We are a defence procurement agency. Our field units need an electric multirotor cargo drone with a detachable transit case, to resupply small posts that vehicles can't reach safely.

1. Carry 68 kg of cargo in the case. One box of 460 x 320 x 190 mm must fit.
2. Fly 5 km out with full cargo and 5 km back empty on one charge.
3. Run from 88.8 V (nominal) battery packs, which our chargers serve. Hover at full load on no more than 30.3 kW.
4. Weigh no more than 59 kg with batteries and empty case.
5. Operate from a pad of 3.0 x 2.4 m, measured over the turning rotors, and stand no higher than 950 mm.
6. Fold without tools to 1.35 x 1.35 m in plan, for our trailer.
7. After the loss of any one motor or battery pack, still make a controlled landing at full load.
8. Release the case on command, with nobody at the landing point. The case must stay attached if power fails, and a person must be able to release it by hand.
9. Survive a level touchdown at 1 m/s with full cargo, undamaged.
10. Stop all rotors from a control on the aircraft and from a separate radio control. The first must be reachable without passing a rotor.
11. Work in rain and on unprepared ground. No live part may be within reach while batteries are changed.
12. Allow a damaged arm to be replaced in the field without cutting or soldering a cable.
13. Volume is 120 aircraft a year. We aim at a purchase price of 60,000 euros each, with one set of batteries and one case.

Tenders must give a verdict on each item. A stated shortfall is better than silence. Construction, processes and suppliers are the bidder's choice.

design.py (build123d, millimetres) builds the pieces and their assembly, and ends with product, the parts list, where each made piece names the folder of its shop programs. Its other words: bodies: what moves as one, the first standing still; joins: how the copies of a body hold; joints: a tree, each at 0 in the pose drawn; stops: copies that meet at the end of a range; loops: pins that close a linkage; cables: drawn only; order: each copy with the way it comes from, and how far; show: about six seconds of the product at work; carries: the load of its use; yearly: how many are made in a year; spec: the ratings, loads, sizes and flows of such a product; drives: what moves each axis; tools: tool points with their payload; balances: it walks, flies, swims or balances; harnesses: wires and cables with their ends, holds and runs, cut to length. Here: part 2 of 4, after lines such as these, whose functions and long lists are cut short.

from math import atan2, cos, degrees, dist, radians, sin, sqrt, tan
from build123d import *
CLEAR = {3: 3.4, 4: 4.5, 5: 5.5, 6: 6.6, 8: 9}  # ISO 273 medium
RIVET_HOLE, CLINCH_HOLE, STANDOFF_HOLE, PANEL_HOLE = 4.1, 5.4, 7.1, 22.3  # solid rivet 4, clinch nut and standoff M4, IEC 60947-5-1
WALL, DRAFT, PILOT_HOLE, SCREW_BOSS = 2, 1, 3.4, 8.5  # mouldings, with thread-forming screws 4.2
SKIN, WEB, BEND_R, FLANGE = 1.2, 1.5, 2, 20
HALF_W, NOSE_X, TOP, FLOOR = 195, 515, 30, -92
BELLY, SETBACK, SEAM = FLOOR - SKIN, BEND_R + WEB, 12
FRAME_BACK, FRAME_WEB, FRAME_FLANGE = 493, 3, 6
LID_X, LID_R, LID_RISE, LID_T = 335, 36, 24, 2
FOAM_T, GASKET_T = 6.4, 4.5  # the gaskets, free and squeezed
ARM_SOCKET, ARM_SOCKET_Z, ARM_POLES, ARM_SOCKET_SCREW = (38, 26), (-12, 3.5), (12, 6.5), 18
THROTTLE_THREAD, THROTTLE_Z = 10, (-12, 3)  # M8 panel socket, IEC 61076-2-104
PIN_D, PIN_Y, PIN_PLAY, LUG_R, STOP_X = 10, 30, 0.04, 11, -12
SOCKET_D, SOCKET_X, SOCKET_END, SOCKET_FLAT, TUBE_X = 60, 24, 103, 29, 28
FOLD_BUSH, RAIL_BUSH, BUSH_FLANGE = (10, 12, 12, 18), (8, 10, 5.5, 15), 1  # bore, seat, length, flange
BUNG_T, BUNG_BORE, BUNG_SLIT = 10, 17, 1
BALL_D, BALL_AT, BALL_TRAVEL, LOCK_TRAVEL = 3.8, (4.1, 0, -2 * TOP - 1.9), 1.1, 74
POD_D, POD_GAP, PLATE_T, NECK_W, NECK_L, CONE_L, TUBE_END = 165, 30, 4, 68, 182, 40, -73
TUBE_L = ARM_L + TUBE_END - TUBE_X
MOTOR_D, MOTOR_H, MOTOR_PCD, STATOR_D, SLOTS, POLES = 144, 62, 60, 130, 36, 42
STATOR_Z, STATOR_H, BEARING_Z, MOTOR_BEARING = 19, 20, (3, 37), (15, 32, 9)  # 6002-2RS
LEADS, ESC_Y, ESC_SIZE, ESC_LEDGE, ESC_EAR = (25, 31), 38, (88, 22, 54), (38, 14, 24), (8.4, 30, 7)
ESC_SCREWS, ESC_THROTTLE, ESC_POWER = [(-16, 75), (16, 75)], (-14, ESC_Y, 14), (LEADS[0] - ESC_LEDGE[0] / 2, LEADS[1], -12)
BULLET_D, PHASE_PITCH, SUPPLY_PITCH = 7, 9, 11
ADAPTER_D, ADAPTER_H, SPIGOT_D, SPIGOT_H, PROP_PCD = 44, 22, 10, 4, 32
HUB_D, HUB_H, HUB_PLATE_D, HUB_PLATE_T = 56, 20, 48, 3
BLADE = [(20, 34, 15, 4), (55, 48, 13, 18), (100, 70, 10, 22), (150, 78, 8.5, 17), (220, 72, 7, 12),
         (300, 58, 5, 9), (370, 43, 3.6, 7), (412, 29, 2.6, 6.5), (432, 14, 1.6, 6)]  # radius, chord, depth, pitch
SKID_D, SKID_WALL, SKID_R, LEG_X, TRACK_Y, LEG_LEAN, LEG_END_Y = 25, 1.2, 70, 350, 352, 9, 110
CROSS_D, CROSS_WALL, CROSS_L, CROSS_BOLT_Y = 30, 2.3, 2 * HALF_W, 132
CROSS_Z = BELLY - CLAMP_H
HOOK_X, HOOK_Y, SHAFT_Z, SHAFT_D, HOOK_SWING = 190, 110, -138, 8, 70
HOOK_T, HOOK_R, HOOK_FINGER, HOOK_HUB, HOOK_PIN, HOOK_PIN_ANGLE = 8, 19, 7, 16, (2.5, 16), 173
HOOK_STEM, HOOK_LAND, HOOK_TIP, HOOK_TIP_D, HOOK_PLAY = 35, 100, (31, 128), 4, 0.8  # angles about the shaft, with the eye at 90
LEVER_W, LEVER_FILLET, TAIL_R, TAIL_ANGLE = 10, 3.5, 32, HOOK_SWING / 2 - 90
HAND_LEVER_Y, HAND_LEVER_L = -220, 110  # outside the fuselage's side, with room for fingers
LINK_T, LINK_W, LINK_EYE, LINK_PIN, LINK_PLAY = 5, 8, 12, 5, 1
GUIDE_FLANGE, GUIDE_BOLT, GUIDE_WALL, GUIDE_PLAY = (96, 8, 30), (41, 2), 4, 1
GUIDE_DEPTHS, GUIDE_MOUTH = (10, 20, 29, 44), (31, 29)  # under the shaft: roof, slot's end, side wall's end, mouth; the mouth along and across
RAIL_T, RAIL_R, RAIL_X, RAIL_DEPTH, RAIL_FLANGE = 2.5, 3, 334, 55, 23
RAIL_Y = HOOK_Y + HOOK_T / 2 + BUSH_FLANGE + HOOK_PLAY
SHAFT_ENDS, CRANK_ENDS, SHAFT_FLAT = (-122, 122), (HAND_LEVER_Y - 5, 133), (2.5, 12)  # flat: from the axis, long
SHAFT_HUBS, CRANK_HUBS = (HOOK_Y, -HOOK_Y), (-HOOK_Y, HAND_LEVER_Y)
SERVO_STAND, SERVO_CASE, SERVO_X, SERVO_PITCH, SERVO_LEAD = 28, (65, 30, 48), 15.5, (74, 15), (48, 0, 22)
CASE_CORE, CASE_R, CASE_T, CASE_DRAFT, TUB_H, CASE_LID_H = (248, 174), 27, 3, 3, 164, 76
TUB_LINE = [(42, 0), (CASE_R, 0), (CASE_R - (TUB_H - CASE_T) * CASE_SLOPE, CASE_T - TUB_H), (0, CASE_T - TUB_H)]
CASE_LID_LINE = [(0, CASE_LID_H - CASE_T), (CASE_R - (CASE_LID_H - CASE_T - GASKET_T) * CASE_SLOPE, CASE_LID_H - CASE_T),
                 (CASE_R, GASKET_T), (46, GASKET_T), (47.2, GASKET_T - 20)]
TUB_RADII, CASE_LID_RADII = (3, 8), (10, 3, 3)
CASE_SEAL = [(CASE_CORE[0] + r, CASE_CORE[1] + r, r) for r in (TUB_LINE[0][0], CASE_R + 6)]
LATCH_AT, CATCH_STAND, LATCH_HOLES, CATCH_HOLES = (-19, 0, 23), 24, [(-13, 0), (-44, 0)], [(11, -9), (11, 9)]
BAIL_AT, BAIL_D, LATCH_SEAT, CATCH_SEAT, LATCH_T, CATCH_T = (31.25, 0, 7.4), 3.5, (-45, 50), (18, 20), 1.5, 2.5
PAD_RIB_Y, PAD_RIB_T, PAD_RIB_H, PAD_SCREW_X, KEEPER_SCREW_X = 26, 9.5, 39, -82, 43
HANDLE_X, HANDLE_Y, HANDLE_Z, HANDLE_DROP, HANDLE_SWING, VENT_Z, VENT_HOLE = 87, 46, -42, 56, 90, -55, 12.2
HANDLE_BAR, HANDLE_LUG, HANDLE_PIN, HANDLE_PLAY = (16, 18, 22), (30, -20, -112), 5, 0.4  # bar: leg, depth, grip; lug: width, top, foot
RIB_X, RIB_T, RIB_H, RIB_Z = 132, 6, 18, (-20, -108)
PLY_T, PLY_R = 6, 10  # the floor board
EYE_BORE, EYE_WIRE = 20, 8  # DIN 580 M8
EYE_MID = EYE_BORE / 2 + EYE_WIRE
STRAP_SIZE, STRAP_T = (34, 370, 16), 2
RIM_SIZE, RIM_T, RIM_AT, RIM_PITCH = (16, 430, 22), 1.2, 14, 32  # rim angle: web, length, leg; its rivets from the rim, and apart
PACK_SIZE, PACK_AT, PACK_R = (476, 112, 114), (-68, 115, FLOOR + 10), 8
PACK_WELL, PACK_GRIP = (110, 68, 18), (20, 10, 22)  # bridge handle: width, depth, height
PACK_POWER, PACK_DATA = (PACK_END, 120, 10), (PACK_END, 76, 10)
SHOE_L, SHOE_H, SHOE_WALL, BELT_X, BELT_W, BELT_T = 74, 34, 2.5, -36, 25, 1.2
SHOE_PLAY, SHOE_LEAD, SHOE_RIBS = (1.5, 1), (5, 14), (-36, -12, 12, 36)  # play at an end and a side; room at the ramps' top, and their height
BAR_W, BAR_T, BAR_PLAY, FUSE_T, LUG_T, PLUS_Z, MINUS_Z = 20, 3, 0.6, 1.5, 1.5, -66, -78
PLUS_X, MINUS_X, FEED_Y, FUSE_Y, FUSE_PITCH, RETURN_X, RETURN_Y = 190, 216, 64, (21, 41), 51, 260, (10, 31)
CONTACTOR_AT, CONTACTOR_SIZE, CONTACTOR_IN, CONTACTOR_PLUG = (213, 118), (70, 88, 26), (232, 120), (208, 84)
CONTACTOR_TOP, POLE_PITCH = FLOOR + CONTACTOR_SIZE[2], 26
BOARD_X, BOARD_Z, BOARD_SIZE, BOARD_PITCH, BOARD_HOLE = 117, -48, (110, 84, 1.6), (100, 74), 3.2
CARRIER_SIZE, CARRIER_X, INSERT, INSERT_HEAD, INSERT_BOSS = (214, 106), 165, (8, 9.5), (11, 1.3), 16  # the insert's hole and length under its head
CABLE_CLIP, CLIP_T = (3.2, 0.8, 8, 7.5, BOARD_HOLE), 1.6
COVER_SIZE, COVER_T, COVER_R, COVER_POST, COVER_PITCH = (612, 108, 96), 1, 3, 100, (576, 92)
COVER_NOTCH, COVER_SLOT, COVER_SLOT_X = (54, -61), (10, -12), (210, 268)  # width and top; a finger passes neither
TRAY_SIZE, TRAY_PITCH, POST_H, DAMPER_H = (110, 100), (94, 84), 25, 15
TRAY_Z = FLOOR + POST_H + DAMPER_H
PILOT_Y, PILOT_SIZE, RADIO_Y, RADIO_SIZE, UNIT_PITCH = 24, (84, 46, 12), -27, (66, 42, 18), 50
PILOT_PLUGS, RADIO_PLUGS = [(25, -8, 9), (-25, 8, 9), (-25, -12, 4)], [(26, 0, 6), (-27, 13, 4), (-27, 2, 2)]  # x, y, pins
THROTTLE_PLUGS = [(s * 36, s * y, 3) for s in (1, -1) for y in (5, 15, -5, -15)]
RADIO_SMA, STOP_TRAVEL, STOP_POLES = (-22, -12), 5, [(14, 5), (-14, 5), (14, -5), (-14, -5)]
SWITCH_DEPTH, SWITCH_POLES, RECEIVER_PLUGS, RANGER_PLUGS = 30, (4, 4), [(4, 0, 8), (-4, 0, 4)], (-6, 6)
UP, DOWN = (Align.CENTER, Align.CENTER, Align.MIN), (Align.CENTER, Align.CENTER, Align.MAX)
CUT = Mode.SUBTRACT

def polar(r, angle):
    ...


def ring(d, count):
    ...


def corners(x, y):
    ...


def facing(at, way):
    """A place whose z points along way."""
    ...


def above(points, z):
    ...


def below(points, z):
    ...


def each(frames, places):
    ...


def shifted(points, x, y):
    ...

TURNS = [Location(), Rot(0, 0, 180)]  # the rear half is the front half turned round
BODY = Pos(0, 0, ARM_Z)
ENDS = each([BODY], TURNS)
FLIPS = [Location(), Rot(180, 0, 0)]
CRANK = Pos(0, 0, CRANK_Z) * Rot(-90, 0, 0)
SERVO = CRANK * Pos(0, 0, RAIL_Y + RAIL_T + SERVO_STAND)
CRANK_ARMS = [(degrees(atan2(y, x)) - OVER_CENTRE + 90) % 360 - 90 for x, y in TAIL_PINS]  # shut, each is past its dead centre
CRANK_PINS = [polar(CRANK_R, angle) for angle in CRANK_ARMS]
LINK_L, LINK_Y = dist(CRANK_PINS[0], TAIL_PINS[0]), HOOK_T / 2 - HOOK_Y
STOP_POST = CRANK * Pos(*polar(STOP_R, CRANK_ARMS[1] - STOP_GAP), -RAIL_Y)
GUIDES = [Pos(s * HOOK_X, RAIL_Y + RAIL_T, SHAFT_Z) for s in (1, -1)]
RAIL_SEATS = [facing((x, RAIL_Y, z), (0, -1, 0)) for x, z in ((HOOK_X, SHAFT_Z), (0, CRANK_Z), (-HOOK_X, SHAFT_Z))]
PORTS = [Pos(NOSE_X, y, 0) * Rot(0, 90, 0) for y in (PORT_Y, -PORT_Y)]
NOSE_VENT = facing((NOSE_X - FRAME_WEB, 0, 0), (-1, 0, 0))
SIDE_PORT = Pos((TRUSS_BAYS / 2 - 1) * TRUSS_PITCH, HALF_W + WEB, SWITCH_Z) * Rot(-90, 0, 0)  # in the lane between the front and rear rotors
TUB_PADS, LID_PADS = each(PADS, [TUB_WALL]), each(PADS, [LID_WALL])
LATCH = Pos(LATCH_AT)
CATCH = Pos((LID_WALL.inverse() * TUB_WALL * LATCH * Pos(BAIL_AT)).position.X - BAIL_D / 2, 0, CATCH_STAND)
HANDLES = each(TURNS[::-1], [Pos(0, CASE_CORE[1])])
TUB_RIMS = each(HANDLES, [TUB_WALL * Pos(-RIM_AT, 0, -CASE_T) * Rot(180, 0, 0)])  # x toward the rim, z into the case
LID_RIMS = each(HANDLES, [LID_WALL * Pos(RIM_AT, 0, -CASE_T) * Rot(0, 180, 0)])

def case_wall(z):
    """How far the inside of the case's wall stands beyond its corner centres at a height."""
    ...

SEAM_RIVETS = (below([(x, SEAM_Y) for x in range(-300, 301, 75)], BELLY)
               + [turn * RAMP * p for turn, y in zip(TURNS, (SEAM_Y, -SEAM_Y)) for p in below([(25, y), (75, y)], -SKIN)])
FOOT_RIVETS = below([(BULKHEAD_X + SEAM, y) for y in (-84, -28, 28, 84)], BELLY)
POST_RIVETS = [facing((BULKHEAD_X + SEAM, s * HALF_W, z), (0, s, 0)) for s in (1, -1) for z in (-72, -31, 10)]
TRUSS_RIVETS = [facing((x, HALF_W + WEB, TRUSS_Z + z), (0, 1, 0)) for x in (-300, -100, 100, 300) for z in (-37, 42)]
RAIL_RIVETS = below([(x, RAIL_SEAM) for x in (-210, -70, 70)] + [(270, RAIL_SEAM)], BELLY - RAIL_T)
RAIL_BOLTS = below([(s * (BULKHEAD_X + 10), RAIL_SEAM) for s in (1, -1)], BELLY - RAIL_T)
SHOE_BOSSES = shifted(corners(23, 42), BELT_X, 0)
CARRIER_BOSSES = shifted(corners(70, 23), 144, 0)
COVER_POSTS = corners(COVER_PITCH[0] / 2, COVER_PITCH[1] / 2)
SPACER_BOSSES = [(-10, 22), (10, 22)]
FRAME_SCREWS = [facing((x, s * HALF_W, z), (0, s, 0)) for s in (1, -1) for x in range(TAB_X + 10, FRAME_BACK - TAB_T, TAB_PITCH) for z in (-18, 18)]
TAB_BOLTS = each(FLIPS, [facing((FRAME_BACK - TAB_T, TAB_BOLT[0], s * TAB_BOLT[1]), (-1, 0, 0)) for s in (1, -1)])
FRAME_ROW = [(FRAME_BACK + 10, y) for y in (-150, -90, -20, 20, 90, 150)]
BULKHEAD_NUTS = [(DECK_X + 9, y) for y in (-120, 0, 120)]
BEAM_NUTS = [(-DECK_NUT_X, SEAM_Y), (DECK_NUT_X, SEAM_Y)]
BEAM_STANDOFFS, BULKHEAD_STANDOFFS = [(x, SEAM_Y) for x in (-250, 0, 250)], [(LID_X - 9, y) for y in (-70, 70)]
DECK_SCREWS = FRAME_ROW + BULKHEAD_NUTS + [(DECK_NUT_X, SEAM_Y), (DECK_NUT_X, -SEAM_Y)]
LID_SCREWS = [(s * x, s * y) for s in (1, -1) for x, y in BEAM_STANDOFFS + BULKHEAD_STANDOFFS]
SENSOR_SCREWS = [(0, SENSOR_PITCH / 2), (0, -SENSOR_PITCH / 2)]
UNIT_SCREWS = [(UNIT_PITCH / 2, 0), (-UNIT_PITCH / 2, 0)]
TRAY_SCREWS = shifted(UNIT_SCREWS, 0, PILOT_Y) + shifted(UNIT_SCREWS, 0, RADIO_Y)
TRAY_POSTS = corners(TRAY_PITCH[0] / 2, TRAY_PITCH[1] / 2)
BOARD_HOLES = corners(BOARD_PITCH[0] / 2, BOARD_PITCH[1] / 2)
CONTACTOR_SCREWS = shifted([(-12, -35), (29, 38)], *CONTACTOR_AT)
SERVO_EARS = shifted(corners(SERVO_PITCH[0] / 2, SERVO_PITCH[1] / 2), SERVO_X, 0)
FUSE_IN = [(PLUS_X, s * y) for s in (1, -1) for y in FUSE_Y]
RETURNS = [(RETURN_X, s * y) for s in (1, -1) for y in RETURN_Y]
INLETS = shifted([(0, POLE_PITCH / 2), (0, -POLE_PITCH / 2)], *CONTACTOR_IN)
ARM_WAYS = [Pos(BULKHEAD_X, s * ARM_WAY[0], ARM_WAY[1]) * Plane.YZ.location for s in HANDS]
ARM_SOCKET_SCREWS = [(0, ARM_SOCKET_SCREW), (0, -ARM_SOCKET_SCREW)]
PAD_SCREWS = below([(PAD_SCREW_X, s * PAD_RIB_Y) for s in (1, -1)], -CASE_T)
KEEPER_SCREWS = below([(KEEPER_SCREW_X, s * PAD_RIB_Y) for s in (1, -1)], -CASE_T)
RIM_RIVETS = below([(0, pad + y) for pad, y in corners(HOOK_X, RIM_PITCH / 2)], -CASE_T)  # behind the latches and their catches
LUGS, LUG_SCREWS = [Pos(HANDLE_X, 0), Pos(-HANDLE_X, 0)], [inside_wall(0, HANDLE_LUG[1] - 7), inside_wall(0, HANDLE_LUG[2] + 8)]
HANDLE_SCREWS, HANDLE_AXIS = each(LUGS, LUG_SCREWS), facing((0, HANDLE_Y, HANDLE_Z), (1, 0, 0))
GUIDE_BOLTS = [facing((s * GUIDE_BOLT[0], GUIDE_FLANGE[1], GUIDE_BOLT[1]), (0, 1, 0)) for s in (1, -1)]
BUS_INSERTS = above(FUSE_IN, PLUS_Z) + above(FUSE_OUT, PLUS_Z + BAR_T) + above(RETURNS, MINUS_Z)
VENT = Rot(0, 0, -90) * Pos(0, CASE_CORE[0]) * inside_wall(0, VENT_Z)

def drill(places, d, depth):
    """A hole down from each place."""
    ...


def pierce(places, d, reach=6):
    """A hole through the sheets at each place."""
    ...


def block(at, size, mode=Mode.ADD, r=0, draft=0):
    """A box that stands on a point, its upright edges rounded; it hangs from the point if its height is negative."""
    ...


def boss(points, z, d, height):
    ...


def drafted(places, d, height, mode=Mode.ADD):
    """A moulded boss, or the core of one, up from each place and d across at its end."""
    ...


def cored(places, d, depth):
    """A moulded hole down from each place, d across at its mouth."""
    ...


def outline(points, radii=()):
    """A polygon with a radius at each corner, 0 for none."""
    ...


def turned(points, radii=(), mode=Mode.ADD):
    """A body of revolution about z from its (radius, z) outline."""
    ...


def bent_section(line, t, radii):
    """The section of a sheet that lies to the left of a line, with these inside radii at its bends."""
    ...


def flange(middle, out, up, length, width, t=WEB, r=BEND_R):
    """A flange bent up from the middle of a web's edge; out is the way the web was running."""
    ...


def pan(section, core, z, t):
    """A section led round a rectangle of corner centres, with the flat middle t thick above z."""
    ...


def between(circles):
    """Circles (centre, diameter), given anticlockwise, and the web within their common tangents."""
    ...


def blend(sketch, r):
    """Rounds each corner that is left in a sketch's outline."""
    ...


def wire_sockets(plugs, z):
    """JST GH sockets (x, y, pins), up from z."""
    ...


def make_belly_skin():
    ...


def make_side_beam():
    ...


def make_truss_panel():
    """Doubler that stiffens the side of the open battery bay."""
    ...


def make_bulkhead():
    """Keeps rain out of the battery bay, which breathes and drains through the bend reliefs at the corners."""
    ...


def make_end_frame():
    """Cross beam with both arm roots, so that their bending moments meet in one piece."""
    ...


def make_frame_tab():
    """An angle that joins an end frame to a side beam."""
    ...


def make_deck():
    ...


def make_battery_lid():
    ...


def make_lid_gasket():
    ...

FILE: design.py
# ================================================================ cargo rack
def make_cargo_rail():
    top, low = BELLY - RAIL_T - RAIL_R, BELLY - RAIL_DEPTH
    half = [(HOOK_X + 65, low), (RAIL_X, top - 16), (RAIL_X, top)]
    with BuildPart() as rail:
        with BuildSketch(Plane.XZ.offset(-RAIL_Y - RAIL_T)):
            add(outline(half + [(-x, z) for x, z in half[::-1]], [30, 4, 0, 0, 4, 30]))
            with Locations((0, low + 24)), GridLocations(200, 0, 2, 1):
                SlotOverall(64, 22, mode=CUT)
        extrude(amount=RAIL_T)
        flange((0, RAIL_Y, top), (0, 0, 1), (0, 1, 0), 2 * RAIL_X, RAIL_FLANGE, RAIL_T, RAIL_R)
        pierce(RAIL_RIVETS, RIVET_HOLE)
        pierce(RAIL_BOLTS, CLEAR[6])
        pierce(RAIL_SEATS, RAIL_BUSH[1])
        pierce(each([CRANK], above(SERVO_EARS, RAIL_Y)) + each(GUIDES, GUIDE_BOLTS) + [TURNS[1] * STOP_POST], CLEAR[4], 12)
    return rail.part


def shaft(ends, hubs):
    boss([(0, 0)], ends[0], SHAFT_D - PIN_PLAY, ends[1] - ends[0])
    chamfer(edges().filter_by(GeomType.CIRCLE), 0.5)
    pierce([facing((0, 0, z), (1, 0, 0)) for z in hubs], HOOK_PIN[0])


def make_release_shaft():
    with BuildPart() as rod:
        shaft(SHAFT_ENDS, SHAFT_HUBS)
    return rod.part


def make_crank_shaft():
    with BuildPart() as rod:
        shaft(CRANK_ENDS, CRANK_HUBS)
        block((SHAFT_FLAT[0] + SHAFT_D / 2, 0, CRANK_ENDS[1] - SHAFT_FLAT[1]), (SHAFT_D, SHAFT_D, SHAFT_FLAT[1]), CUT)
    return rod.part


def make_cargo_hook():
    """The eye hangs on an arc about the shaft, so that the load can't turn it; the ramp beyond draws a low eye up."""
    middle = HOOK_R + HOOK_FINGER / 2
    with BuildPart() as hook:
        with BuildSketch() as face:
            SlotArc(CenterArc((0, 0), middle, HOOK_STEM, HOOK_LAND - HOOK_STEM, mode=Mode.PRIVATE), HOOK_FINGER)
            between([(polar(middle, HOOK_LAND), HOOK_FINGER), (polar(*HOOK_TIP), HOOK_TIP_D)])
            between([((0, 0), HOOK_HUB), (polar(middle, HOOK_STEM), HOOK_FINGER)])
            between([((0, 0), HOOK_HUB), (polar(TAIL_R, TAIL_ANGLE), LEVER_W)])
            blend(face, LEVER_FILLET)
        extrude(amount=HOOK_T / 2, both=True)
        Hole(SHAFT_D / 2)
        pierce(above([polar(TAIL_R, TAIL_ANGLE)], 0), 4)
        pierce([facing((0, 0, 0), (*polar(1, HOOK_PIN_ANGLE), 0))], HOOK_PIN[0], HOOK_HUB)
    return hook.part


def make_release_crank():
    """Works both shafts through the links."""
    with BuildPart() as crank:
        with BuildSketch():
            for pin in CRANK_PINS:
                between([((0, 0), HOOK_HUB), (pin, LEVER_W)])
        extrude(amount=HOOK_T / 2, both=True)
        Hole(SHAFT_D / 2)
        pierce(above(CRANK_PINS, 0), 4)
        pierce([facing((0, 0, 0), (*polar(1, sum(CRANK_ARMS) / 2), 0))], HOOK_PIN[0], HOOK_HUB)
    return crank.part


def make_hand_lever():
    """Opens and shuts the hooks by hand."""
    with BuildPart() as lever:
        with BuildSketch():
            between([((0, 0), HOOK_HUB), (polar(HAND_LEVER_L, CRANK_ARMS[1]), HOOK_HUB)])
        extrude(amount=HOOK_T / 2, both=True)
        Hole(SHAFT_D / 2)
        pierce([facing((0, 0, 0), (*polar(1, sum(CRANK_ARMS) / 2), 0))], HOOK_PIN[0], HOOK_HUB)
    return lever.part


def make_release_link():
    eyes = [(0, 0), (LINK_L, 0)]
    with BuildPart() as link:
        with BuildSketch() as face:
            Rectangle(LINK_L, LINK_W, align=(Align.MIN, Align.CENTER))
            with Locations(eyes):
                Circle(LINK_EYE / 2)
            blend(face, LINK_EYE)
        extrude(amount=LINK_T)
        pierce(above(eyes, 0), LINK_PIN)
    return link.part


def make_eye_guide():
    """A funnel that leads an eye under its shaft, along and across, and then keeps the case from swaying."""
    roof, throat, wall, mouth = [-depth for depth in GUIDE_DEPTHS]
    (long, wide), slot, side = GUIDE_MOUTH, EYE_WIRE / 2 + GUIDE_PLAY, HOOK_Y + EYE_MID + GUIDE_PLAY - RAIL_Y - RAIL_T
    tip, high = GUIDE_FLANGE[0] / 2, GUIDE_FLANGE[2] / 2
    ear = [(high, high), (tip, GUIDE_BOLT[1] + 6), (tip, GUIDE_BOLT[1] - 6), (high, -high)]

    def funnel(half, across, mode):
        along = extrude(Plane.XZ * outline(half + [(-x, z) for x, z in half[::-1]]), -2 * wide, mode=Mode.PRIVATE)
        add(along & extrude(Plane.YZ * outline([(0, across[0][1]), *across, (0, mouth)]), 2 * long, both=True, mode=Mode.PRIVATE), mode=mode)

    with BuildPart() as guide:
        extrude(Plane.XZ * outline(ear + [(-x, z) for x, z in ear[::-1]], [0, 5, 5, 0] * 2), -GUIDE_FLANGE[1])
        funnel(*[shifted([*line, (line[-1][0], mouth - GUIDE_WALL)], GUIDE_WALL, GUIDE_WALL)
                 for line in ([(slot, roof), (long, mouth)], [(side, roof), (side, wall), (wide, mouth)])], Mode.ADD)
        funnel([(slot, roof), (slot, throat), (long, mouth)], [(side, roof), (side, wall), (wide, mouth)], CUT)
        pierce([facing((0, 0, 0), (0, 1, 0))], RAIL_BUSH[1] + 0.6, wide)
        drill(GUIDE_BOLTS, CLEAR[4], GUIDE_FLANGE[1])
    return guide.part


def make_servo_bracket():
    """Two legs and a roof; it is open below, and drains."""
    with BuildPart() as bracket:
        block((SERVO_X, -3, -SERVO_STAND), (SERVO_CASE[0] + 20, SERVO_CASE[1] + 2, SERVO_STAND), r=4)
        block((SERVO_X, 0, -SERVO_STAND), (SERVO_CASE[0] + 0.8, SERVO_CASE[1] + 0.8, SERVO_STAND), CUT, 1)
        drill(above(SERVO_EARS, 0), CLEAR[4], SERVO_STAND)
    return bracket.part


# ================================================================ supply and avionics
def make_pack_shoe():
    """Guides one end of a pack down its ramps; the belt passes under a bridge in the floor."""
    (play, side_play), (lead, ramp) = SHOE_PLAY, SHOE_LEAD
    side, end, seat = PACK_SIZE[1] / 2 + side_play, lead + SHOE_WALL, PACK_AT[2] - FLOOR
    outer, gap = side + SHOE_WALL, BELT_W + 2
    with BuildPart() as shoe:
        block((end - SHOE_L / 2, 0, 0), (SHOE_L, 2 * outer, WALL))
        with BuildSketch(Plane.XY.offset(WALL)):
            add(outline([(end - SHOE_L, outer), (end, outer), (end, -outer), (end - SHOE_L, -outer), (end - SHOE_L, -side),
                         (lead, -side), (lead, side), (end - SHOE_L, side)]))
            with Locations((BELT_X, 0)):
                Rectangle(gap, 3 * outer, mode=CUT)
        extrude(amount=SHOE_H - WALL, taper=0.75)
        slope = outline([(play, 0), (play, SHOE_H - ramp), (lead + 0.5, SHOE_H), (end, SHOE_H), (end, 0)])
        ramps = extrude(Plane.XZ * slope, side, both=True, mode=Mode.PRIVATE)
        for y in SHOE_RIBS:
            add(block((play + lead / 2, y, WALL), (lead, WALL, SHOE_H - WALL), Mode.PRIVATE, 0, DRAFT / 2) & ramps)
        block((BELT_X, 0, WALL), (gap + 2 * WALL, PACK_SIZE[1], WALL))
        block((BELT_X, 0, 0), (gap, 3 * outer, WALL), CUT)
        for x in {x for x, y in SHOE_BOSSES}:
            block((x, 0, WALL), (1.8, side + outer, seat - WALL), draft=DRAFT)
        drafted(above(SHOE_BOSSES, WALL), SCREW_BOSS, seat - WALL)
        cored(above(SHOE_BOSSES, seat), PILOT_HOLE, seat)
    return shoe.part


def make_bus_carrier():
    """Insulates and carries the busbars' ends, the fuses and a power board."""
    posts, seats = above(shifted(BOARD_HOLES, BOARD_X, 0), BOARD_Z), each(BUS_INSERTS, [Pos(0, 0, -INSERT_HEAD[1])])
    with BuildPart() as carrier:
        block((CARRIER_X, 0, FLOOR), (*CARRIER_SIZE, 8), r=6, draft=DRAFT)
        block((CARRIER_X, 0, FLOOR + 8), (CARRIER_SIZE[0] - 2 * WALL, CARRIER_SIZE[1] - 2 * WALL, WALL - 8), CUT, 6 - WALL, DRAFT)
        for tops, d, (hole, depth), core in ((seats, INSERT_BOSS, (INSERT[0], INSERT[1] + 1), INSERT_BOSS - 2 * WALL), (posts, 7, (2.4, 10), 3.5)):
            for top in tops:
                high = top.position.Z - FLOOR
                drafted([top * Pos(0, 0, -high)], d, high)
                if high > depth + 2 * WALL:
                    drafted([top * Pos(0, 0, -high)], core, high - depth - WALL, CUT)
            cored(tops, hole, depth)
        drafted(above(CARRIER_BOSSES, FLOOR), SCREW_BOSS, 11)
        cored(below(CARRIER_BOSSES, FLOOR), PILOT_HOLE, 9.2)
    return carrier.part


def busbar(z, reach, tabs, holes):
    """A strip along the keel with the same tabs (x, y from, y to) at both ends."""
    with BuildSketch(Plane.XY.offset(z)) as plan:
        Rectangle(2 * reach, BAR_W)
        for x, y0, y1 in tabs:
            with Locations(*each(TURNS, [Pos(x, (y0 + y1) / 2)])):
                Rectangle(BAR_W, y1 - y0 + BAR_W - 2)
        fillet(plan.vertices(), 3)
    extrude(plan.sketch, BAR_T)
    pierce(each(TURNS, above(holes, z)), CLEAR[6])


def make_plus_busbar():
    with BuildPart() as bar:
        busbar(PLUS_Z, PLUS_X, [(PLUS_X, -FUSE_Y[1], FEED_Y)], FUSE_IN + [(PLUS_X, FEED_Y)])
    return bar.part


def make_minus_busbar():
    with BuildPart() as bar:
        busbar(MINUS_Z, RETURN_X, [(MINUS_X, 0, FEED_Y), (RETURN_X, -RETURN_Y[1], RETURN_Y[1])], RETURNS + [(MINUS_X, FEED_Y)])
    return bar.part


def make_bus_spacer():
    with BuildPart() as spacer:
        block((0, 9, FLOOR), (32, 40, WALL), r=3)
        boss(SPACER_BOSSES, FLOOR, SCREW_BOSS, 11)
        block((0, 2.5, FLOOR), (10, 25, PLUS_Z + BAR_T + 3 - FLOOR))
        for z in (PLUS_Z, MINUS_Z):
            block((0, 0, z - BAR_PLAY), (10, BAR_W + 2 * BAR_PLAY, BAR_T + 2 * BAR_PLAY), CUT)
        drill(below(SPACER_BOSSES, FLOOR), PILOT_HOLE, 9.2)
    return spacer.part


def make_keel_cover():
    """Stays on when the packs are changed, and keeps fingers and rain off the busbars, fuses and boards."""
    (long, wide, high), top = COVER_SIZE, FLOOR + COVER_POST
    section = bent_section([(-wide / 2, top - high), (-wide / 2, top), (wide / 2, top), (wide / 2, top - high)], COVER_T, [COVER_R] * 2)
    with BuildPart() as cover:
        extrude(Plane.YZ * section, long / 2, both=True)
        for s in (1, -1):
            with BuildSketch(Plane.XZ.offset(-s * wide / 2)):
                for x, (gap, z) in [((PLUS_X + MINUS_X) / 2, COVER_NOTCH), *[(x, COVER_SLOT) for x in COVER_SLOT_X]]:
                    with Locations((s * x, FLOOR)):
                        RectangleRounded(gap, 2 * (z - FLOOR), 3)
            extrude(amount=2 * COVER_T, both=True, mode=CUT)
        pierce(above(COVER_POSTS, top), CLEAR[5])
    return cover.part


def make_avionics_tray():
    with BuildPart() as tray:
        block((0, 0, 0), (*TRAY_SIZE, WEB), r=8)
        pierce(above(TRAY_POSTS, 0), CLEAR[4])
        pierce(above(TRAY_SCREWS, 0), CLEAR[3])
    return tray.part


def make_power_board():
    with BuildPart() as board:
        Box(*BOARD_SIZE, align=UP)
        pierce(above(BOARD_HOLES, 0), BOARD_HOLE)
    return board.part


# ================================================================ transit case
def make_case_tub():
    with BuildPart() as tub:
        pan(bent_section(TUB_LINE, CASE_T, TUB_RADII), CASE_CORE, -TUB_H, CASE_T)
        pierce(each(TUB_PADS, PAD_SCREWS) + each(HANDLES, HANDLE_SCREWS), CLEAR[4])
        pierce(each(TUB_RIMS, RIM_RIVETS), RIVET_HOLE)
        pierce([VENT], VENT_HOLE)
    return tub.part


def make_floor_board():
    """Carries the cargo out to the tub's walls."""
    with BuildPart() as board:
        block((0, 0, 0), (2 * (CASE_CORE[0] + PLY_R), 2 * (CASE_CORE[1] + PLY_R), PLY_T), r=PLY_R)
    return board.part


def make_case_lid():
    with BuildPart() as lid:
        pan(bent_section(CASE_LID_LINE, CASE_T, CASE_LID_RADII), CASE_CORE, CASE_LID_H - CASE_T, CASE_T)
        pierce(each(LID_PADS, KEEPER_SCREWS), CLEAR[4])
        pierce(each(LID_RIMS, RIM_RIVETS), RIVET_HOLE)
        pierce(above(corners(HOOK_X, HOOK_Y), CASE_LID_H), CLEAR[8])
    return lid.part


def make_case_gasket():
    with BuildPart() as gasket:
        with BuildSketch():
            for (x, y, r), mode in zip(CASE_SEAL, (Mode.ADD, CUT)):
                RectangleRounded(2 * x, 2 * y, r, mode=mode)
        extrude(amount=FOAM_T)
    return gasket.part


def make_lid_strap():
    """A channel that takes the pull of two eyes out to the lid's walls."""
    wide, long, high = STRAP_SIZE
    section = bent_section([(-wide / 2, high), (-wide / 2, 0), (wide / 2, 0), (wide / 2, high)], STRAP_T, [BEND_R] * 2)
    with BuildPart() as strap:
        extrude(Plane.XZ * section, long / 2, both=True)
        pierce(above([(0, HOOK_Y), (0, -HOOK_Y)], 0), CLEAR[8])
    return strap.part


def make_rim_angle():
    """Stiffens the rim of a long wall, which the latches and handles lever inward."""
    wide, long, high = RIM_SIZE
    section = bent_section([(-wide / 2, 0), (wide / 2, 0), (wide / 2, high)], RIM_T, [BEND_R])
    with BuildPart() as angle:
        extrude(Plane.XZ * section, long / 2, both=True)
        fillet(angle.edges().filter_by(Axis.X).group_by(Axis.Z)[-1], 8)
        pierce(RIM_RIVETS, RIVET_HOLE)
    return angle.part


def on_wall(z):
    """A point (y, z) on the outside of the case's long wall."""
    return case_wall(z) + CASE_T / cos(radians(CASE_DRAFT)), z


def guard(near, knee, far, seat, screws, holes):
    """Two hollow ribs that stand on the case's wall, and between them the seat (middle, length) of a latch or its catch."""
    to_far, stand, screw = (1 if far > near else -1), holes[0].position.Z, screws[0].position.X
    side = outline([(near, -5), (near, PAD_RIB_H), (knee, PAD_RIB_H), (far, 5), (far, -5)], [0, 5, 12, 3, 0])

    def ribs(a, b, wall, mode):
        crest = extrude(Plane.XZ * (offset(side, -wall, mode=Mode.PRIVATE) if wall else side), 2 * PAD_RIB_Y, both=True, mode=Mode.PRIVATE)
        for s in (1, -1):
            add(block(((a + b) / 2, s * PAD_RIB_Y, 0), (abs(b - a), PAD_RIB_T - 2 * wall, PAD_RIB_H + 1), Mode.PRIVATE, 0, DRAFT) & crest, mode=mode)

    ribs(near, far, 0, Mode.ADD)
    block((seat[0], 0, 0), (seat[1], 2 * PAD_RIB_Y, stand), draft=DRAFT)
    block((seat[0], 0, 0), (seat[1] + 4, 2 * PAD_RIB_Y - PAD_RIB_T, stand - 2.5), CUT, draft=DRAFT / 2)
    for x in {round(hole.position.X, 6) for hole in holes}:
        block((x, 0, stand - 2.5), (1.8, 2 * PAD_RIB_Y, -8), draft=DRAFT)
    drafted(each(holes, FLIPS[1:]), SCREW_BOSS, 13)
    ribs(near + to_far * WALL, screw - to_far * 3.8, WALL, CUT)
    ribs(screw + to_far * 3.8, far - to_far * WALL, WALL, CUT)
    cored(screws, PILOT_HOLE, CASE_T + 20)
    cored(holes, PILOT_HOLE, 13)


def make_latch_pad():
    with BuildPart() as pad:
        guard(-19, -58, -110, LATCH_SEAT, PAD_SCREWS, each([LATCH], above(LATCH_HOLES, 0)))
    return pad.part


def make_keeper_pad():
    with BuildPart() as pad:
        guard(7, 32, 58, CATCH_SEAT, KEEPER_SCREWS, each([CATCH], above(CATCH_HOLES, 0)))
    return pad.part


def make_handle_lug():
    """Its bridge stops the raised handle, and its tail spreads the lift down the wall."""
    (wide, top, foot), (leg, deep, _) = HANDLE_LUG, HANDLE_BAR
    back, nose, bridge = HANDLE_Y - deep / 2 - 0.1, HANDLE_Y + 14, HANDLE_Z + deep / 2 + 0.1
    side = [on_wall(top), (nose, top), (nose, HANDLE_Z - 4), (back, HANDLE_Z - 30), (back, foot), on_wall(foot)]
    with BuildPart() as lug:
        extrude(Plane.YZ * outline(side, [0, 6, 8, 0, 4, 0]), wide / 2, both=True)
        block((0, back + deep, bridge), (leg + 2 * HANDLE_PLAY, 2 * deep, foot), CUT)
        block((0, back - 4 - deep, top - 16), (leg, 2 * deep, foot - top + 32), CUT, 2)  # hollow behind
        pierce([HANDLE_AXIS], HANDLE_PIN, wide)
        drill(LUG_SCREWS, PILOT_HOLE, 18)
    return lug.part


def make_case_handle():
    """Hangs against the tub, and stands out level to lift it."""
    leg, deep, grip = HANDLE_BAR
    with BuildPart() as handle:
        for x, half, high in ((HANDLE_X, leg / 2, HANDLE_DROP + deep / 2), (0, HANDLE_X, grip), (-HANDLE_X, leg / 2, HANDLE_DROP + deep / 2)):
            with BuildSketch(Plane.YZ.offset(x)), Locations((HANDLE_Y, HANDLE_Z - HANDLE_DROP + high / 2)):
                SlotOverall(high, deep, rotation=90)
            extrude(amount=half, both=True)
        pierce([HANDLE_AXIS], HANDLE_PIN + 2 * HANDLE_PLAY, 2 * HANDLE_X)
    return handle.part


def make_case_rib():
    """Guards a handle."""
    top, foot = [on_wall(z) for z in RIB_Z]
    with BuildPart() as rib:
        extrude(Plane.YZ * outline([top, (top[0] + RIB_H, top[1]), (foot[0] + RIB_H, foot[1] + RIB_H), (foot[0] + 3, foot[1]), foot], [0, 4, 10, 0, 0]), RIB_T / 2, both=True)
    return rib.part


# ================================================================ bought units
def make_motor_base():
    """Foot, bearing tube and the spokes that carry the stator."""
    _, seat, wide = MOTOR_BEARING
    low, top = BEARING_Z[0] + wide, BEARING_Z[1] + wide
    with BuildPart() as base:
        turned([(seat / 2, 0), (38, 0), (38, 10), (20, 10), (20, top), (seat / 2, top), (seat / 2, BEARING_Z[1]), (14, BEARING_Z[1]), (14, low), (seat / 2, low)])
        block((*LEADS, 0), (28, 14, 10), r=4)
        with BuildSketch(Plane.XY.offset(STATOR_Z)):
            Circle(46)
            Circle(43, mode=CUT)
            with PolarLocations(31.5, 6):
                Rectangle(25, 4)
        extrude(amount=STATOR_H)
        drill(below(ring(MOTOR_PCD, 4), 0), 5, 10)
    return base.part


def make_motor_stator():
    with BuildPart() as stator:
        boss([(0, 0)], STATOR_Z, 102, STATOR_H)
        Hole(46)
        with Locations((0, 0, STATOR_Z + STATOR_H / 2)):
            with PolarLocations(56.5, SLOTS):  # coils
                Box(12, 7.5, STATOR_H + 8)
            with PolarLocations(STATOR_D / 2 - 1.5, SLOTS):  # pole shoes
                Box(2.6, 9, STATOR_H)
    return stator.part


def make_motor_bearing():
    bore, outside, wide = MOTOR_BEARING
    with BuildPart() as bearing:
        turned([(bore / 2, 0), (10.2, 0), (10.2, 0.5), (13.5, 0.5), (13.5, 0), (outside / 2, 0), (outside / 2, wide),
                (13.5, wide), (13.5, wide - 0.5), (10.2, wide - 0.5), (10.2, wide), (bore / 2, wide)])
    return bearing.part


def make_motor_bell():
    """Bell with its magnets, shaft and retainer."""
    r, shaft, top = MOTOR_D / 2, (MOTOR_BEARING[0] - PIN_PLAY) / 2, BEARING_Z[1] + MOTOR_BEARING[2] + 0.05
    with BuildPart() as bell:
        turned([(0, 0.5), (10, 0.5), (10, BEARING_Z[0] - 0.05), (shaft, BEARING_Z[0] - 0.05), (shaft, top), (10, top), (10, 49), (22, 49), (24, 53),
                (56, 52), (r - 3, 46), (r - 3, 12), (r, 12), (r, 48), (57, 55), (25, 57), (23, MOTOR_H), (shaft, MOTOR_H),
                (shaft, MOTOR_H + SPIGOT_H), (0, MOTOR_H + SPIGOT_H)])
        with Locations((0, 0, STATOR_Z + STATOR_H / 2)), PolarLocations(STATOR_D / 2 + 2.6, POLES):
            Box(4, 8, STATOR_H)
        with Locations((0, 0, 54)), PolarLocations(42, 6):  # cooling windows
            Cylinder(13, 10, mode=CUT)
        drill(above(ring(PROP_PCD, 4), MOTOR_H), 5, 12)
    return bell.part


def propeller(spin):
    """Two blades along x that lift when they turn the way of spin."""
    foil = [(-0.5, 0.06), (-0.2, 0.42), (0.15, 0.6), (0.42, 0.34), (0.5, 0), (0.42, -0.26), (0.15, -0.38), (-0.2, -0.26), (-0.5, -0.06)]
    with BuildPart() as blade:
        for r, chord, depth, pitch in BLADE:
            with BuildSketch(Plane.YZ.offset(r).rotated((spin * pitch, 0, 0))):
                with BuildLine():
                    skin = Spline(*[(spin * u * chord, v * depth) for u, v in foil])
                    Line(skin @ 1, skin @ 0)
                make_face()
        loft()
    with BuildPart() as prop:
        Cylinder(HUB_D / 2, HUB_H, rotation=(0, 0, 90))
        with PolarLocations(0, 2):
            add(blade.part)
        drill(above([(0, 0)], HUB_H / 2), SPIGOT_D, HUB_H)
        drill(above(ring(PROP_PCD, 4), HUB_H / 2), CLEAR[5], HUB_H)
    return prop.part


def make_propeller_cw():
    return propeller(-1)


def make_propeller_ccw():
    return propeller(1)


def make_speed_controller():
    long, thick, high = ESC_SIZE
    foot = POD_GAP - high
    with BuildPart() as esc:
        block((0, ESC_Y + thick / 2, foot), ESC_SIZE)
        with Locations((0, ESC_Y + thick, foot)), GridLocations(8, 0, 10, 1):  # fins
            Box(5.5, 14, high, align=UP, mode=CUT)
        block((*LEADS, foot), ESC_LEDGE)
        drill([Pos(ESC_POWER) * facing((0, 0, s * SUPPLY_PITCH / 2), (-1, 0, 0)) for s in (1, -1)], BULLET_D, 1)  # bullet sockets
        drill(above(shifted([(-PHASE_PITCH, 0), (0, 0), (PHASE_PITCH, 0)], *LEADS), foot + ESC_LEDGE[2]), BULLET_D, 1)
        drill([facing(ESC_THROTTLE, (0, -1, 0))], 8, 7)  # M8 socket
        for x, y in ESC_SCREWS:  # ears that reach out beyond the motor's bell
            block((x, y + (ESC_EAR[0] - ESC_EAR[1]) / 2, POD_GAP - ESC_EAR[2]), ESC_EAR, r=4)
        drill(above(ESC_SCREWS, POD_GAP), 4, ESC_EAR[2])
    return esc.part


def make_lock_pin():
    shank, tip = (PIN_D - 0.06) / 2, -2 * TOP - 9.6
    with BuildPart() as pin:
        turned([(0, tip), (shank - 1.5, tip), (shank, tip + 1.5), (shank, 0), (7, 0), (7, 2.5), (4, 2.5), (4, 21.5), (0, 21.5)])
        block((0, 0, 2.5), (40, 15, 15), r=7)
        drill([facing((shank, 0, BALL_AT[2]), (1, 0, 0))], BALL_D + 0.06, BALL_D + 0.1)
    return pin.part


def make_lock_ball():
    """Sinks into its pin while the button is pressed."""
    with BuildPart() as ball:
        with Locations(BALL_AT):
            Sphere(BALL_D / 2)
    return ball.part


def make_bush(bore, seat, length, collar):
    with BuildPart() as bush:
        end = BUSH_FLANGE - length
        turned([(bore / 2, end), (seat / 2 - 0.4, end), (seat / 2, end + 0.8), (seat / 2, 0), (collar / 2, 0), (collar / 2, BUSH_FLANGE), (bore / 2, BUSH_FLANGE)])
    return bush.part


def make_servo_case():
    """The ears' seat lies on z = 0, the output looks down."""
    with BuildPart() as case:
        block((SERVO_X, 0, -8), SERVO_CASE, r=1.5)
        block((SERVO_X, 0, 0), (SERVO_CASE[0] + 19, SERVO_CASE[1], 2.5), r=3)
        drill(above(SERVO_EARS, 2.5), CLEAR[4], 2.5)
        drill(below([(0, 0)], -8), SHAFT_D + 0.06, 8)
        drill([Pos()], SHAFT_D + 2.4, 2.1)  # for the output's collar
    return case.part

def make_servo_output():
    floor = CRANK_ENDS[1] - RAIL_Y - RAIL_T - SERVO_STAND + 1.5 * HOOK_PLAY
    mouth = floor - SHAFT_FLAT[1]
    with BuildPart() as output:
        turned([(0, mouth), (7, mouth), (7, -8.2), (SHAFT_D / 2, -8.2), (SHAFT_D / 2, -2), (5, -2), (5, -0.1), (0, -0.1)])
        with BuildSketch(Plane.XY.offset(floor)):  # D bore
            Circle(SHAFT_D / 2)
            with Locations((SHAFT_FLAT[0] + 0.03 + SHAFT_D / 2, 0)):
                Rectangle(SHAFT_D, SHAFT_D, mode=CUT)
        extrude(amount=-SHAFT_FLAT[1], mode=CUT)
    return output.part


def make_battery_pack():
    with BuildPart() as pack:
        block(PACK_AT, PACK_SIZE)
        fillet(pack.edges().filter_by(Axis.X), PACK_R)
        (x, y, _), top, (wide, deep, high) = PACK_AT, PACK_AT[2] + PACK_SIZE[2], PACK_GRIP
        block((x, y, top), (PACK_WELL[0] + 2 * deep, wide, high), r=4)  # bridge handle over a finger well
        block((x, y, top - PACK_WELL[2]), (*PACK_WELL[:2], PACK_WELL[2] + high - deep), CUT, 8)
        with Locations(PACK_POWER), GridLocations(0, 28, 1, 2):  # SB175
            Box(44, 26.6, 25.6, mode=CUT)
            with Locations((-16.5, 0)):
                Box(11, 16, 3)
        drill([facing(PACK_DATA, (1, 0, 0))], 7, 10)  # push-pull socket
    return pack.part


def make_pack_belt():
    low, top, half = WALL, PACK_AT[2] + PACK_SIZE[2] - FLOOR, PACK_SIZE[1] / 2
    with BuildPart() as belt:
        for t, mode in ((BELT_T, Mode.ADD), (0, CUT)):
            loop = outline([(-half - t, low - t), (half + t, low - t), (half + t, top + t), (-half - t, top + t)], [t, t, PACK_R + t, PACK_R + t])
            extrude(Plane.YZ * loop, BELT_W / 2, both=True, mode=mode)
        block((0, 0, top), (BELT_W + 6, 36, 9), r=3)  # cam buckle
    return belt.part


def make_contactor():
    with BuildPart() as unit:
        block((*CONTACTOR_AT, FLOOR), CONTACTOR_SIZE, r=4)
        for x, z in ((PLUS_X, PLUS_Z), (MINUS_X, MINUS_Z)):
            block((x, FEED_Y + 2, FLOOR), (18, 22, z - FLOOR), r=2)
            drill([Pos(x, FEED_Y, z)], 6, 11)
        boss(INLETS, CONTACTOR_TOP, 16, 3)
        drill(above(INLETS, CONTACTOR_TOP + 3), 6, 13)
        block((*CONTACTOR_PLUG, CONTACTOR_TOP - 3), (7.9, 4.4, 3), CUT)  # JST GH
        drill(below(CONTACTOR_SCREWS, FLOOR), 4, 9)
    return unit.part


def make_fuse():
    with BuildPart() as fuse:
        block((FUSE_PITCH / 2, 0, 0), (FUSE_PITCH + 17, 14, FUSE_T), r=3)
        block((FUSE_PITCH / 2, 0, -4.5), (29, 15, 10.5), r=2)
        pierce(above([(0, 0), (FUSE_PITCH, 0)], 0), CLEAR[6])
    return fuse.part


def make_terminal_boot():
    """Grips the head of a terminal screw that is live whenever its pack is plugged in; the lug leaves toward +x."""
    with BuildPart() as boot:
        turned([(0, 7.5), (4.8, 7.5), (4.8, 2), (9, 2), (9, -LUG_T - 3), (11, -LUG_T - 3), (11, 9.5), (0, 9.5)], [0] * 6 + [3, 0])
        block((12, 0, -LUG_T - 3), (10, 15, 12), CUT)
    return boot.part


def make_terminal_cap():
    with BuildPart() as cap:
        turned([(0, 7.5), (4.8, 7.5), (4.8, 2), (7.2, 2), (7.2, 0), (8.2, 0), (8.2, 9), (0, 9)], [0] * 6 + [2, 0])
    return cap.part


def make_bus_insert():
    """The joint is clamped on its brass head; the knurl, which melts into the boss, is drawn at the hole's size."""
    (d, length), (head, thick) = INSERT, INSERT_HEAD
    with BuildPart() as insert:
        turned([(3, 0), (head / 2, 0), (head / 2, -thick), (d / 2, -thick), (d / 2, -thick - length), (3, -thick - length)])
    return insert.part


def make_arm_socket():
    back, mouth = ARM_SOCKET_Z
    with BuildPart() as socket:
        block((0, 0, back), (*ARM_SOCKET, mouth - back), r=6)
        block((0, 0, 0), (ARM_SOCKET[0] + 5, 2 * ARM_SOCKET_SCREW + 8, -5), r=8)
        drill(above(corners(*ARM_POLES), mouth), BULLET_D, 1)
        drill(above(ARM_SOCKET_SCREWS, 0), 3, 5)
    return socket.part


def make_throttle_socket():
    back, mouth = THROTTLE_Z
    with BuildPart() as socket:
        turned([(0, back), (THROTTLE_THREAD / 2, back), (THROTTLE_THREAD / 2, 0), (6.5, 0), (6.5, mouth), (4, mouth), (4, mouth - 7), (0, mouth - 7)])
    return socket.part


def make_flight_controller():
    top = PILOT_SIZE[2]
    with BuildPart() as unit:
        block((0, 0, 0), PILOT_SIZE, r=4)
        block((0, 0, top), (38, 38, 16), r=3)  # the isolated inertial units
        wire_sockets(PILOT_PLUGS + THROTTLE_PLUGS, top - 3)
        drill(below(UNIT_SCREWS, 0), 3, 6)
    return unit.part


def make_radio():
    top = RADIO_SIZE[2]
    with BuildPart() as unit:
        block((0, 0, 0), RADIO_SIZE, r=3)
        with Locations((2, 0, top)), GridLocations(0, 5, 1, 7):  # fins
            Box(28, 3, 8, mode=CUT)
        wire_sockets(RADIO_PLUGS, top - 3)
        boss([RADIO_SMA], top, 6.3, 4)  # SMA
        drill(below(UNIT_SCREWS, 0), 3, 6)
    return unit.part


def make_gnss_receiver():
    with BuildPart() as puck:
        turned([(0, 0), (32, 0), (30, 16), (0, 16)], [0, 0, 7, 0])
        block((0, 0, 0), (4.4, 6.6, 3), CUT)  # JST GH
        drill(below(SENSOR_SCREWS, 0), 3, 6)
    return puck.part


def make_rangefinder():
    with BuildPart() as unit:
        block((0, 0, 0), (18, 38, 18), r=3)
        boss([(0, 0)], -4, 12, 4)
        for y in RANGER_PLUGS:  # JST GH
            block((-9, y, 9), (6, 6.6, 4.4), CUT)
        drill(below(SENSOR_SCREWS, 0), 3, 6)
    return unit.part


def make_camera():
    with BuildPart() as camera:
        turned([(0, -34), (10, -34), (10, -13), (11, -13), (11, 0), (18, 0), (17, 9), (12, 9), (10, 5), (0, 7)])
        block((0, 0, -34), (4.4, 9.2, 3), CUT)  # JST GH
    return camera.part


def make_nose_lamp():
    with BuildPart() as lamp:
        turned([(0, -34), (10, -34), (10, -13), (11, -13), (11, 0), (18, 0), (17, 7), (13, 7), (8, 10), (0, 11)])
        block((0, 0, -34), (4.4, 4.2, 3), CUT)  # JST GH
    return lamp.part


def make_antenna():
    with BuildPart() as antenna:
        turned([(0, -19), (3.15, -19), (3.15, -13), (11, -13), (11, 0), (14.5, 0), (14.5, 4), (9, 6), (9, 26), (0, 26)], [0] * 8 + [4, 0])
        with Locations(Pos(0, 0, 16) * Rot(0, -90, 0)):
            Cone(5.5, 4, 90, align=UP)
    return antenna.part


def make_stop_receiver():
    with BuildPart() as receiver:
        turned([(0, -34), (10, -34), (10, -13), (11, -13), (11, 0), (14.5, 0), (14.5, 12), (6, 16), (5, 39), (0, 39)], [0] * 8 + [3, 0])
        wire_sockets(RECEIVER_PLUGS, -34)
    return receiver.part


def make_master_switch():
    with BuildPart() as switch:
        turned([(0, -SWITCH_DEPTH), (9, -SWITCH_DEPTH), (9, -13), (11, -13), (11, 0), (12.5, 0), (12.5, 1), (11, 2), (8, 2), (8, 1), (0, 1)])
    return switch.part


def make_stop_button():
    with BuildPart() as body:
        turned([(0, -13), (11, -13), (11, 0), (14.75, 0), (14.75, 11), (9.15, 11), (9.15, 4), (0, 4)], [0, 0, 0, 0, 1.2])
    return body.part


def make_stop_head():
    with BuildPart() as head:
        turned([(0, 4 + STOP_TRAVEL), (9, 4 + STOP_TRAVEL), (9, 20), (15, 20), (15, 39), (0, 39)], [0, 0, 0, 1.5, 9.5])
    return head.part


def make_stop_contacts():
    with BuildPart() as contacts:
        block((0, 0, -47), (38, 20, 34), r=2)
        drill(below(STOP_POLES, -47), 3, 4)  # screw terminals
    return contacts.part


def make_vent():
    with BuildPart() as vent:
        turned([(0, 6), (6, 6), (6, -CASE_T), (10, -CASE_T), (10, -CASE_T - 6), (0, -CASE_T - 6)], [0, 0, 0, 0, 2, 0])
    return vent.part


def make_toggle_latch():
    """Shut, with its back on z = 0 and its bail toward +x."""
    with BuildPart() as latch:
        block((-22.5, 0, 0), (57, 17.7, LATCH_T))
        block((0, 0, 0), (12, 17.7, 16))
        extrude(Plane.XZ * outline([(8, 3), (8, 18), (-49, 18), (-57, 21), (-57, 19.5), (-41, 15), (-10, 3)], [4, 4]), 10.5, both=True)
        extrude(Plane.XZ * outline([(-31, 0), (-29, 0), (-29, 18), (-24, 18), (-29, 24), (-31, 24)]), 3, both=True)  # the catch holds the lever down
        drill(above(LATCH_HOLES, 22), 9.5, 22 - LATCH_T)
        pierce(above(LATCH_HOLES, 0), CLEAR[4])
        with BuildLine(Plane.XY.offset(BAIL_AT[2])) as bail:
            FilletPolyline((-8, 9), (-8, 13.25), (BAIL_AT[0], 13.25), (BAIL_AT[0], -13.25), (-8, -13.25), (-8, -9), radius=2.5)
        with BuildSketch(Plane((-8, 9, BAIL_AT[2]), z_dir=(0, 1, 0))):
            Circle(BAIL_D / 2)
        sweep(path=bail.wire())
    return latch.part


def make_catch_plate():
    with BuildPart() as plate:
        block((8.5, 0, 0), (17, 30, CATCH_T), r=2)
        extrude(Plane.XZ * bent_section([(0, 0), (0, 11), (BAIL_D, 11)], CATCH_T, [2]), 7.75, both=True)
        pierce(above(CATCH_HOLES, 0), CLEAR[4])
    return plate.part


def make_eye_bolt():
    with BuildPart() as bolt:
        turned([(0, -13), (4, -13), (4, 0), (10, 0), (10, 2.7), (2.2, 6), (0, 6)])
        with Locations(Pos(0, 0, EYE_MID) * Rot(90, 0, 0)):
            Torus((EYE_BORE + EYE_WIRE) / 2, EYE_WIRE / 2)
    return bolt.part


def make_damper():
    with BuildPart() as damper:
        turned([(0, -10), (2, -10), (2, 0), (7.5, 0), (7.5, DAMPER_H), (2, DAMPER_H), (2, DAMPER_H - 5), (0, DAMPER_H - 5)])
    return damper.part


def clip_loop(bore, wall, wide, reach, hole):
    return 0, -reach, bore / 2 + wall + 0.2


def make_clip(*sizes):
    (bore, wall, wide, reach, hole), loop = sizes, clip_loop(*sizes)
    with BuildPart() as clip:
        block((0, (wide / 2 - reach) / 2, 0), (wide, wide / 2 + reach, CLIP_T))
        with BuildSketch(Plane.YZ), Locations(loop[1:]):
            Circle(bore / 2 + wall)
        extrude(amount=wide / 2, both=True)
        pierce([facing(loop, (1, 0, 0))], bore, wide)
        Hole(hole / 2)
    return clip.part


def make_gland(thread, across, bore):
    with BuildPart() as gland:
        turned([(0, -8), (thread / 2, -8), (thread / 2, across - 3), (bore / 2 + 1, across), (0, across)])
        hexagon(across, 0, 4)
        hexagon(across, 0.35 * across, 0.4 * across)
        Hole(bore / 2)
    return gland.part


# ================================================================ standard parts
HEX = {4: (7, 3.2, 5), 5: (8, 4.7, 6.2), 6: (10, 5.2, 7), 8: (13, 6.8, 9.2)}  # across flats, nut, with its nylon ring
CAP_HEAD = {4: (7, 3), 5: (8.5, 4), 6: (10, 5), 8: (13, 6)}  # ISO 4762: diameter, key
BUTTON_HEAD = {3: (5.7, 2), 4: (7.6, 2.5), 5: (9.5, 3)}  # ISO 7380


def hexagon(across, z, height, mode=Mode.ADD):
    with BuildSketch(Plane.XY.offset(z)) as shape:
        RegularPolygon(across / 2, 6, major_radius=False)
    extrude(shape.sketch, height, mode=mode)


def shank(d, length):
    return [(0, -length), (0.38 * d, -length), (d / 2, 0.12 * d - length), (d / 2, 0)]


def make_cap_screw(d, length):
    head, key = CAP_HEAD[d]
    with BuildPart() as screw:
        turned([*shank(d, length), (head / 2, 0), (head / 2, 0.9 * d), (head / 2 - 0.1 * d, d), (0, d)])
        hexagon(key, 0.45 * d, d, CUT)
    return screw.part


def make_terminal_screw():
    """The captive conical washer is drawn pressed flat."""
    with BuildPart() as screw:
        turned([*shank(6, 12.5), (7, 0), (7, 1.5), (5, 1.5), (5, 6.9), (4.4, 7.5), (0, 7.5)])
        hexagon(CAP_HEAD[6][1], 4.2, 6, CUT)
    return screw.part


def make_shoulder_screw():
    r, top = (LINK_PIN - PIN_PLAY) / 2, LINK_T + LINK_PLAY
    with BuildPart() as screw:
        turned([*shank(4, 8), (r, 0), (r, top), (4.5, top), (4.5, top + 4), (0, top + 4)])
        hexagon(2.5, top + 2, 2, CUT)
    return screw.part


def make_button_screw(d, length):
    head, key = BUTTON_HEAD[d]
    with BuildPart() as screw:
        turned([*shank(d, length), (head / 2, 0), (head / 2, 0.08 * d), (0.45 * head, 0.22 * d), (0.21 * head, 0.55 * d), (0, 0.55 * d)])
        hexagon(key, 0.2 * d, d, CUT)
    return screw.part


def make_tapping_screw(d, length):
    with BuildPart() as screw:
        turned([(0, -length), (0.1 * d, -length), (d / 2, 0.8 * d - length), (d / 2, 0), (0.95 * d, 0), (0.95 * d, 0.48 * d), (0.62 * d, 0.83 * d), (0, 0.83 * d)])
        hexagon(0.7 * d, 0.38 * d, d, CUT)
    return screw.part


def make_thumb_screw():
    with BuildPart() as screw:
        turned([*shank(4, 8), (4, 0), (4, 6), (8, 6), (8, 9.5), (0, 9.5)], [0] * 6 + [0.5, 0.5, 0])
    return screw.part


def make_nut(d, across, height):
    with BuildPart() as nut:
        hexagon(across, 0, height)
        Hole(d / 2)
    return nut.part


def make_lock_nut(d):
    across, height, whole = HEX[d]
    with BuildPart() as nut:
        hexagon(across, 0, height)
        turned([(0, height), (0.47 * across, height), (0.4 * across, whole), (0, whole)])
        Hole(d / 2)
    return nut.part


def make_sleeve(bore, outside, length):
    """Washers, ring nuts, inserts and pins; a negative length goes down from z = 0."""
    with BuildPart() as sleeve:
        turned([(bore / 2, 0), (outside / 2, 0), (outside / 2, length), (bore / 2, length)])
    return sleeve.part


def make_clinch_nut():
    with BuildPart() as nut:
        turned([(2, -0.9), (CLINCH_HOLE / 2, -0.9), (CLINCH_HOLE / 2, 0), (3.95, 0), (3.95, 2), (2, 2)])
    return nut.part


def make_receptacle():
    """Clinched into the flange from below; its head takes the lid screw's pull."""
    with BuildPart() as receptacle:
        turned([(2, -1), (4.5, -1), (4.5, 0), (STANDOFF_HOLE / 2, 0), (STANDOFF_HOLE / 2, WEB + GASKET_T), (2, WEB + GASKET_T)])
    return receptacle.part


def make_rivet(grip):
    with BuildPart() as rivet:
        head = [(2, 0), (3.5, 0), (2.7, 1.4), (1.4, 2.2), (0, 2.4)]
        turned(head[::-1] + [(r, -grip - z) for r, z in head])
    return rivet.part


# ================================================================ assembly
def placed(piece, frames, places=(Location(),)):
    return [at * piece for at in each(frames, places)]


def behind(places, grip):
    """Where the nuts of these bolts sit."""
    return each(places, below([(0, 0)], -grip))


SKIDS = each(ENDS, [Pos(0, 0, CROSS_Z)])
CROSS_BOLTS = [facing((LEG_X + CROSS_D / 2, s * CROSS_BOLT_Y, CROSS_Z), (1, 0, 0)) for s in (1, -1)]
SERVO_BOLTS = each([SERVO], above(SERVO_EARS, 2.5))
BUNGS = (TUBE_X + BUNG_T / 2, TUBE_X + TUBE_L - BUNG_T / 2)
TRAY = BODY * Pos(0, 0, TRAY_Z)
PILOT, RADIO = TRAY * Pos(0, PILOT_Y, WEB), TRAY * Pos(0, RADIO_Y, WEB)
LAMP, CAMERA, ANTENNA, RECEIVER = each(ENDS, PORTS)
STOP, SWITCH = each(ENDS, [SIDE_PORT])
PANEL_NUTS = each(ENDS, behind(PORTS, FRAME_WEB)) + behind([STOP, SWITCH], 2 * WEB)

if __name__ == "__main__":
    assembly = Compound(children=[
        BODY * make_belly_skin(),  # Belly skin-1
        *placed(make_side_beam(), ENDS),  # Side beam
        *placed(make_truss_panel(), ENDS),  # Truss panel
        *placed(make_bulkhead(), ENDS),  # Bulkhead
        *placed(make_end_frame(), ENDS),  # End frame
        *placed(make_frame_tab(), ENDS, FLIPS),  # Frame tab
        *placed(make_cap_screw(8, 25), ENDS, TAB_BOLTS),  # Tab bolt
        BODY * NOSE_VENT * make_vent(),  # Nose vent-1
        BODY * NOSE_VENT * make_nut(12, 17, 4),  # Nose vent nut-1
        *placed(make_deck(), ENDS),  # Deck
        BODY * Pos(0, 0, TOP + GASKET_T) * make_battery_lid(),  # Battery lid-1
        BODY * Pos(0, 0, TOP + GASKET_T - FOAM_T) * make_lid_gasket(),  # Lid gasket-1
        *placed(make_thumb_screw(), [BODY], above(LID_SCREWS, TOP + GASKET_T + LID_T)),  # Lid screw
        *placed(make_rivet(SKIN + WEB), ENDS, SEAM_RIVETS + FOOT_RIVETS),  # Belly rivet
        *placed(make_rivet(2 * WEB), ENDS, POST_RIVETS),  # Bulkhead rivet
        *placed(make_rivet(2 * WEB), ENDS, TRUSS_RIVETS),  # Panel rivet
        *placed(make_button_screw(5, 10), ENDS, FRAME_SCREWS),  # Frame screw
        *placed(make_button_screw(4, 8), ENDS, below(FRAME_ROW, -TOP - SKIN)),  # Belly screw
        *placed(make_button_screw(4, 8), ENDS, above(DECK_SCREWS, TOP + SKIN)),  # Deck screw
        *placed(make_clinch_nut(), ENDS, below(BEAM_NUTS, TOP - WEB)),  # Beam clinch nut
        *placed(make_clinch_nut(), ENDS, below(BULKHEAD_NUTS, TOP - WEB)),  # Bulkhead clinch nut
        *placed(make_receptacle(), ENDS, above(BEAM_STANDOFFS, TOP - WEB)),  # Beam standoff
        *placed(make_receptacle(), ENDS, above(BULKHEAD_STANDOFFS, TOP - WEB)),  # Bulkhead standoff
        *placed(make_arm_socket(), ENDS, ARM_WAYS),  # Arm socket
        *placed(make_button_screw(3, 6), each(ENDS, ARM_WAYS), above(ARM_SOCKET_SCREWS, WEB)),  # Arm socket screw
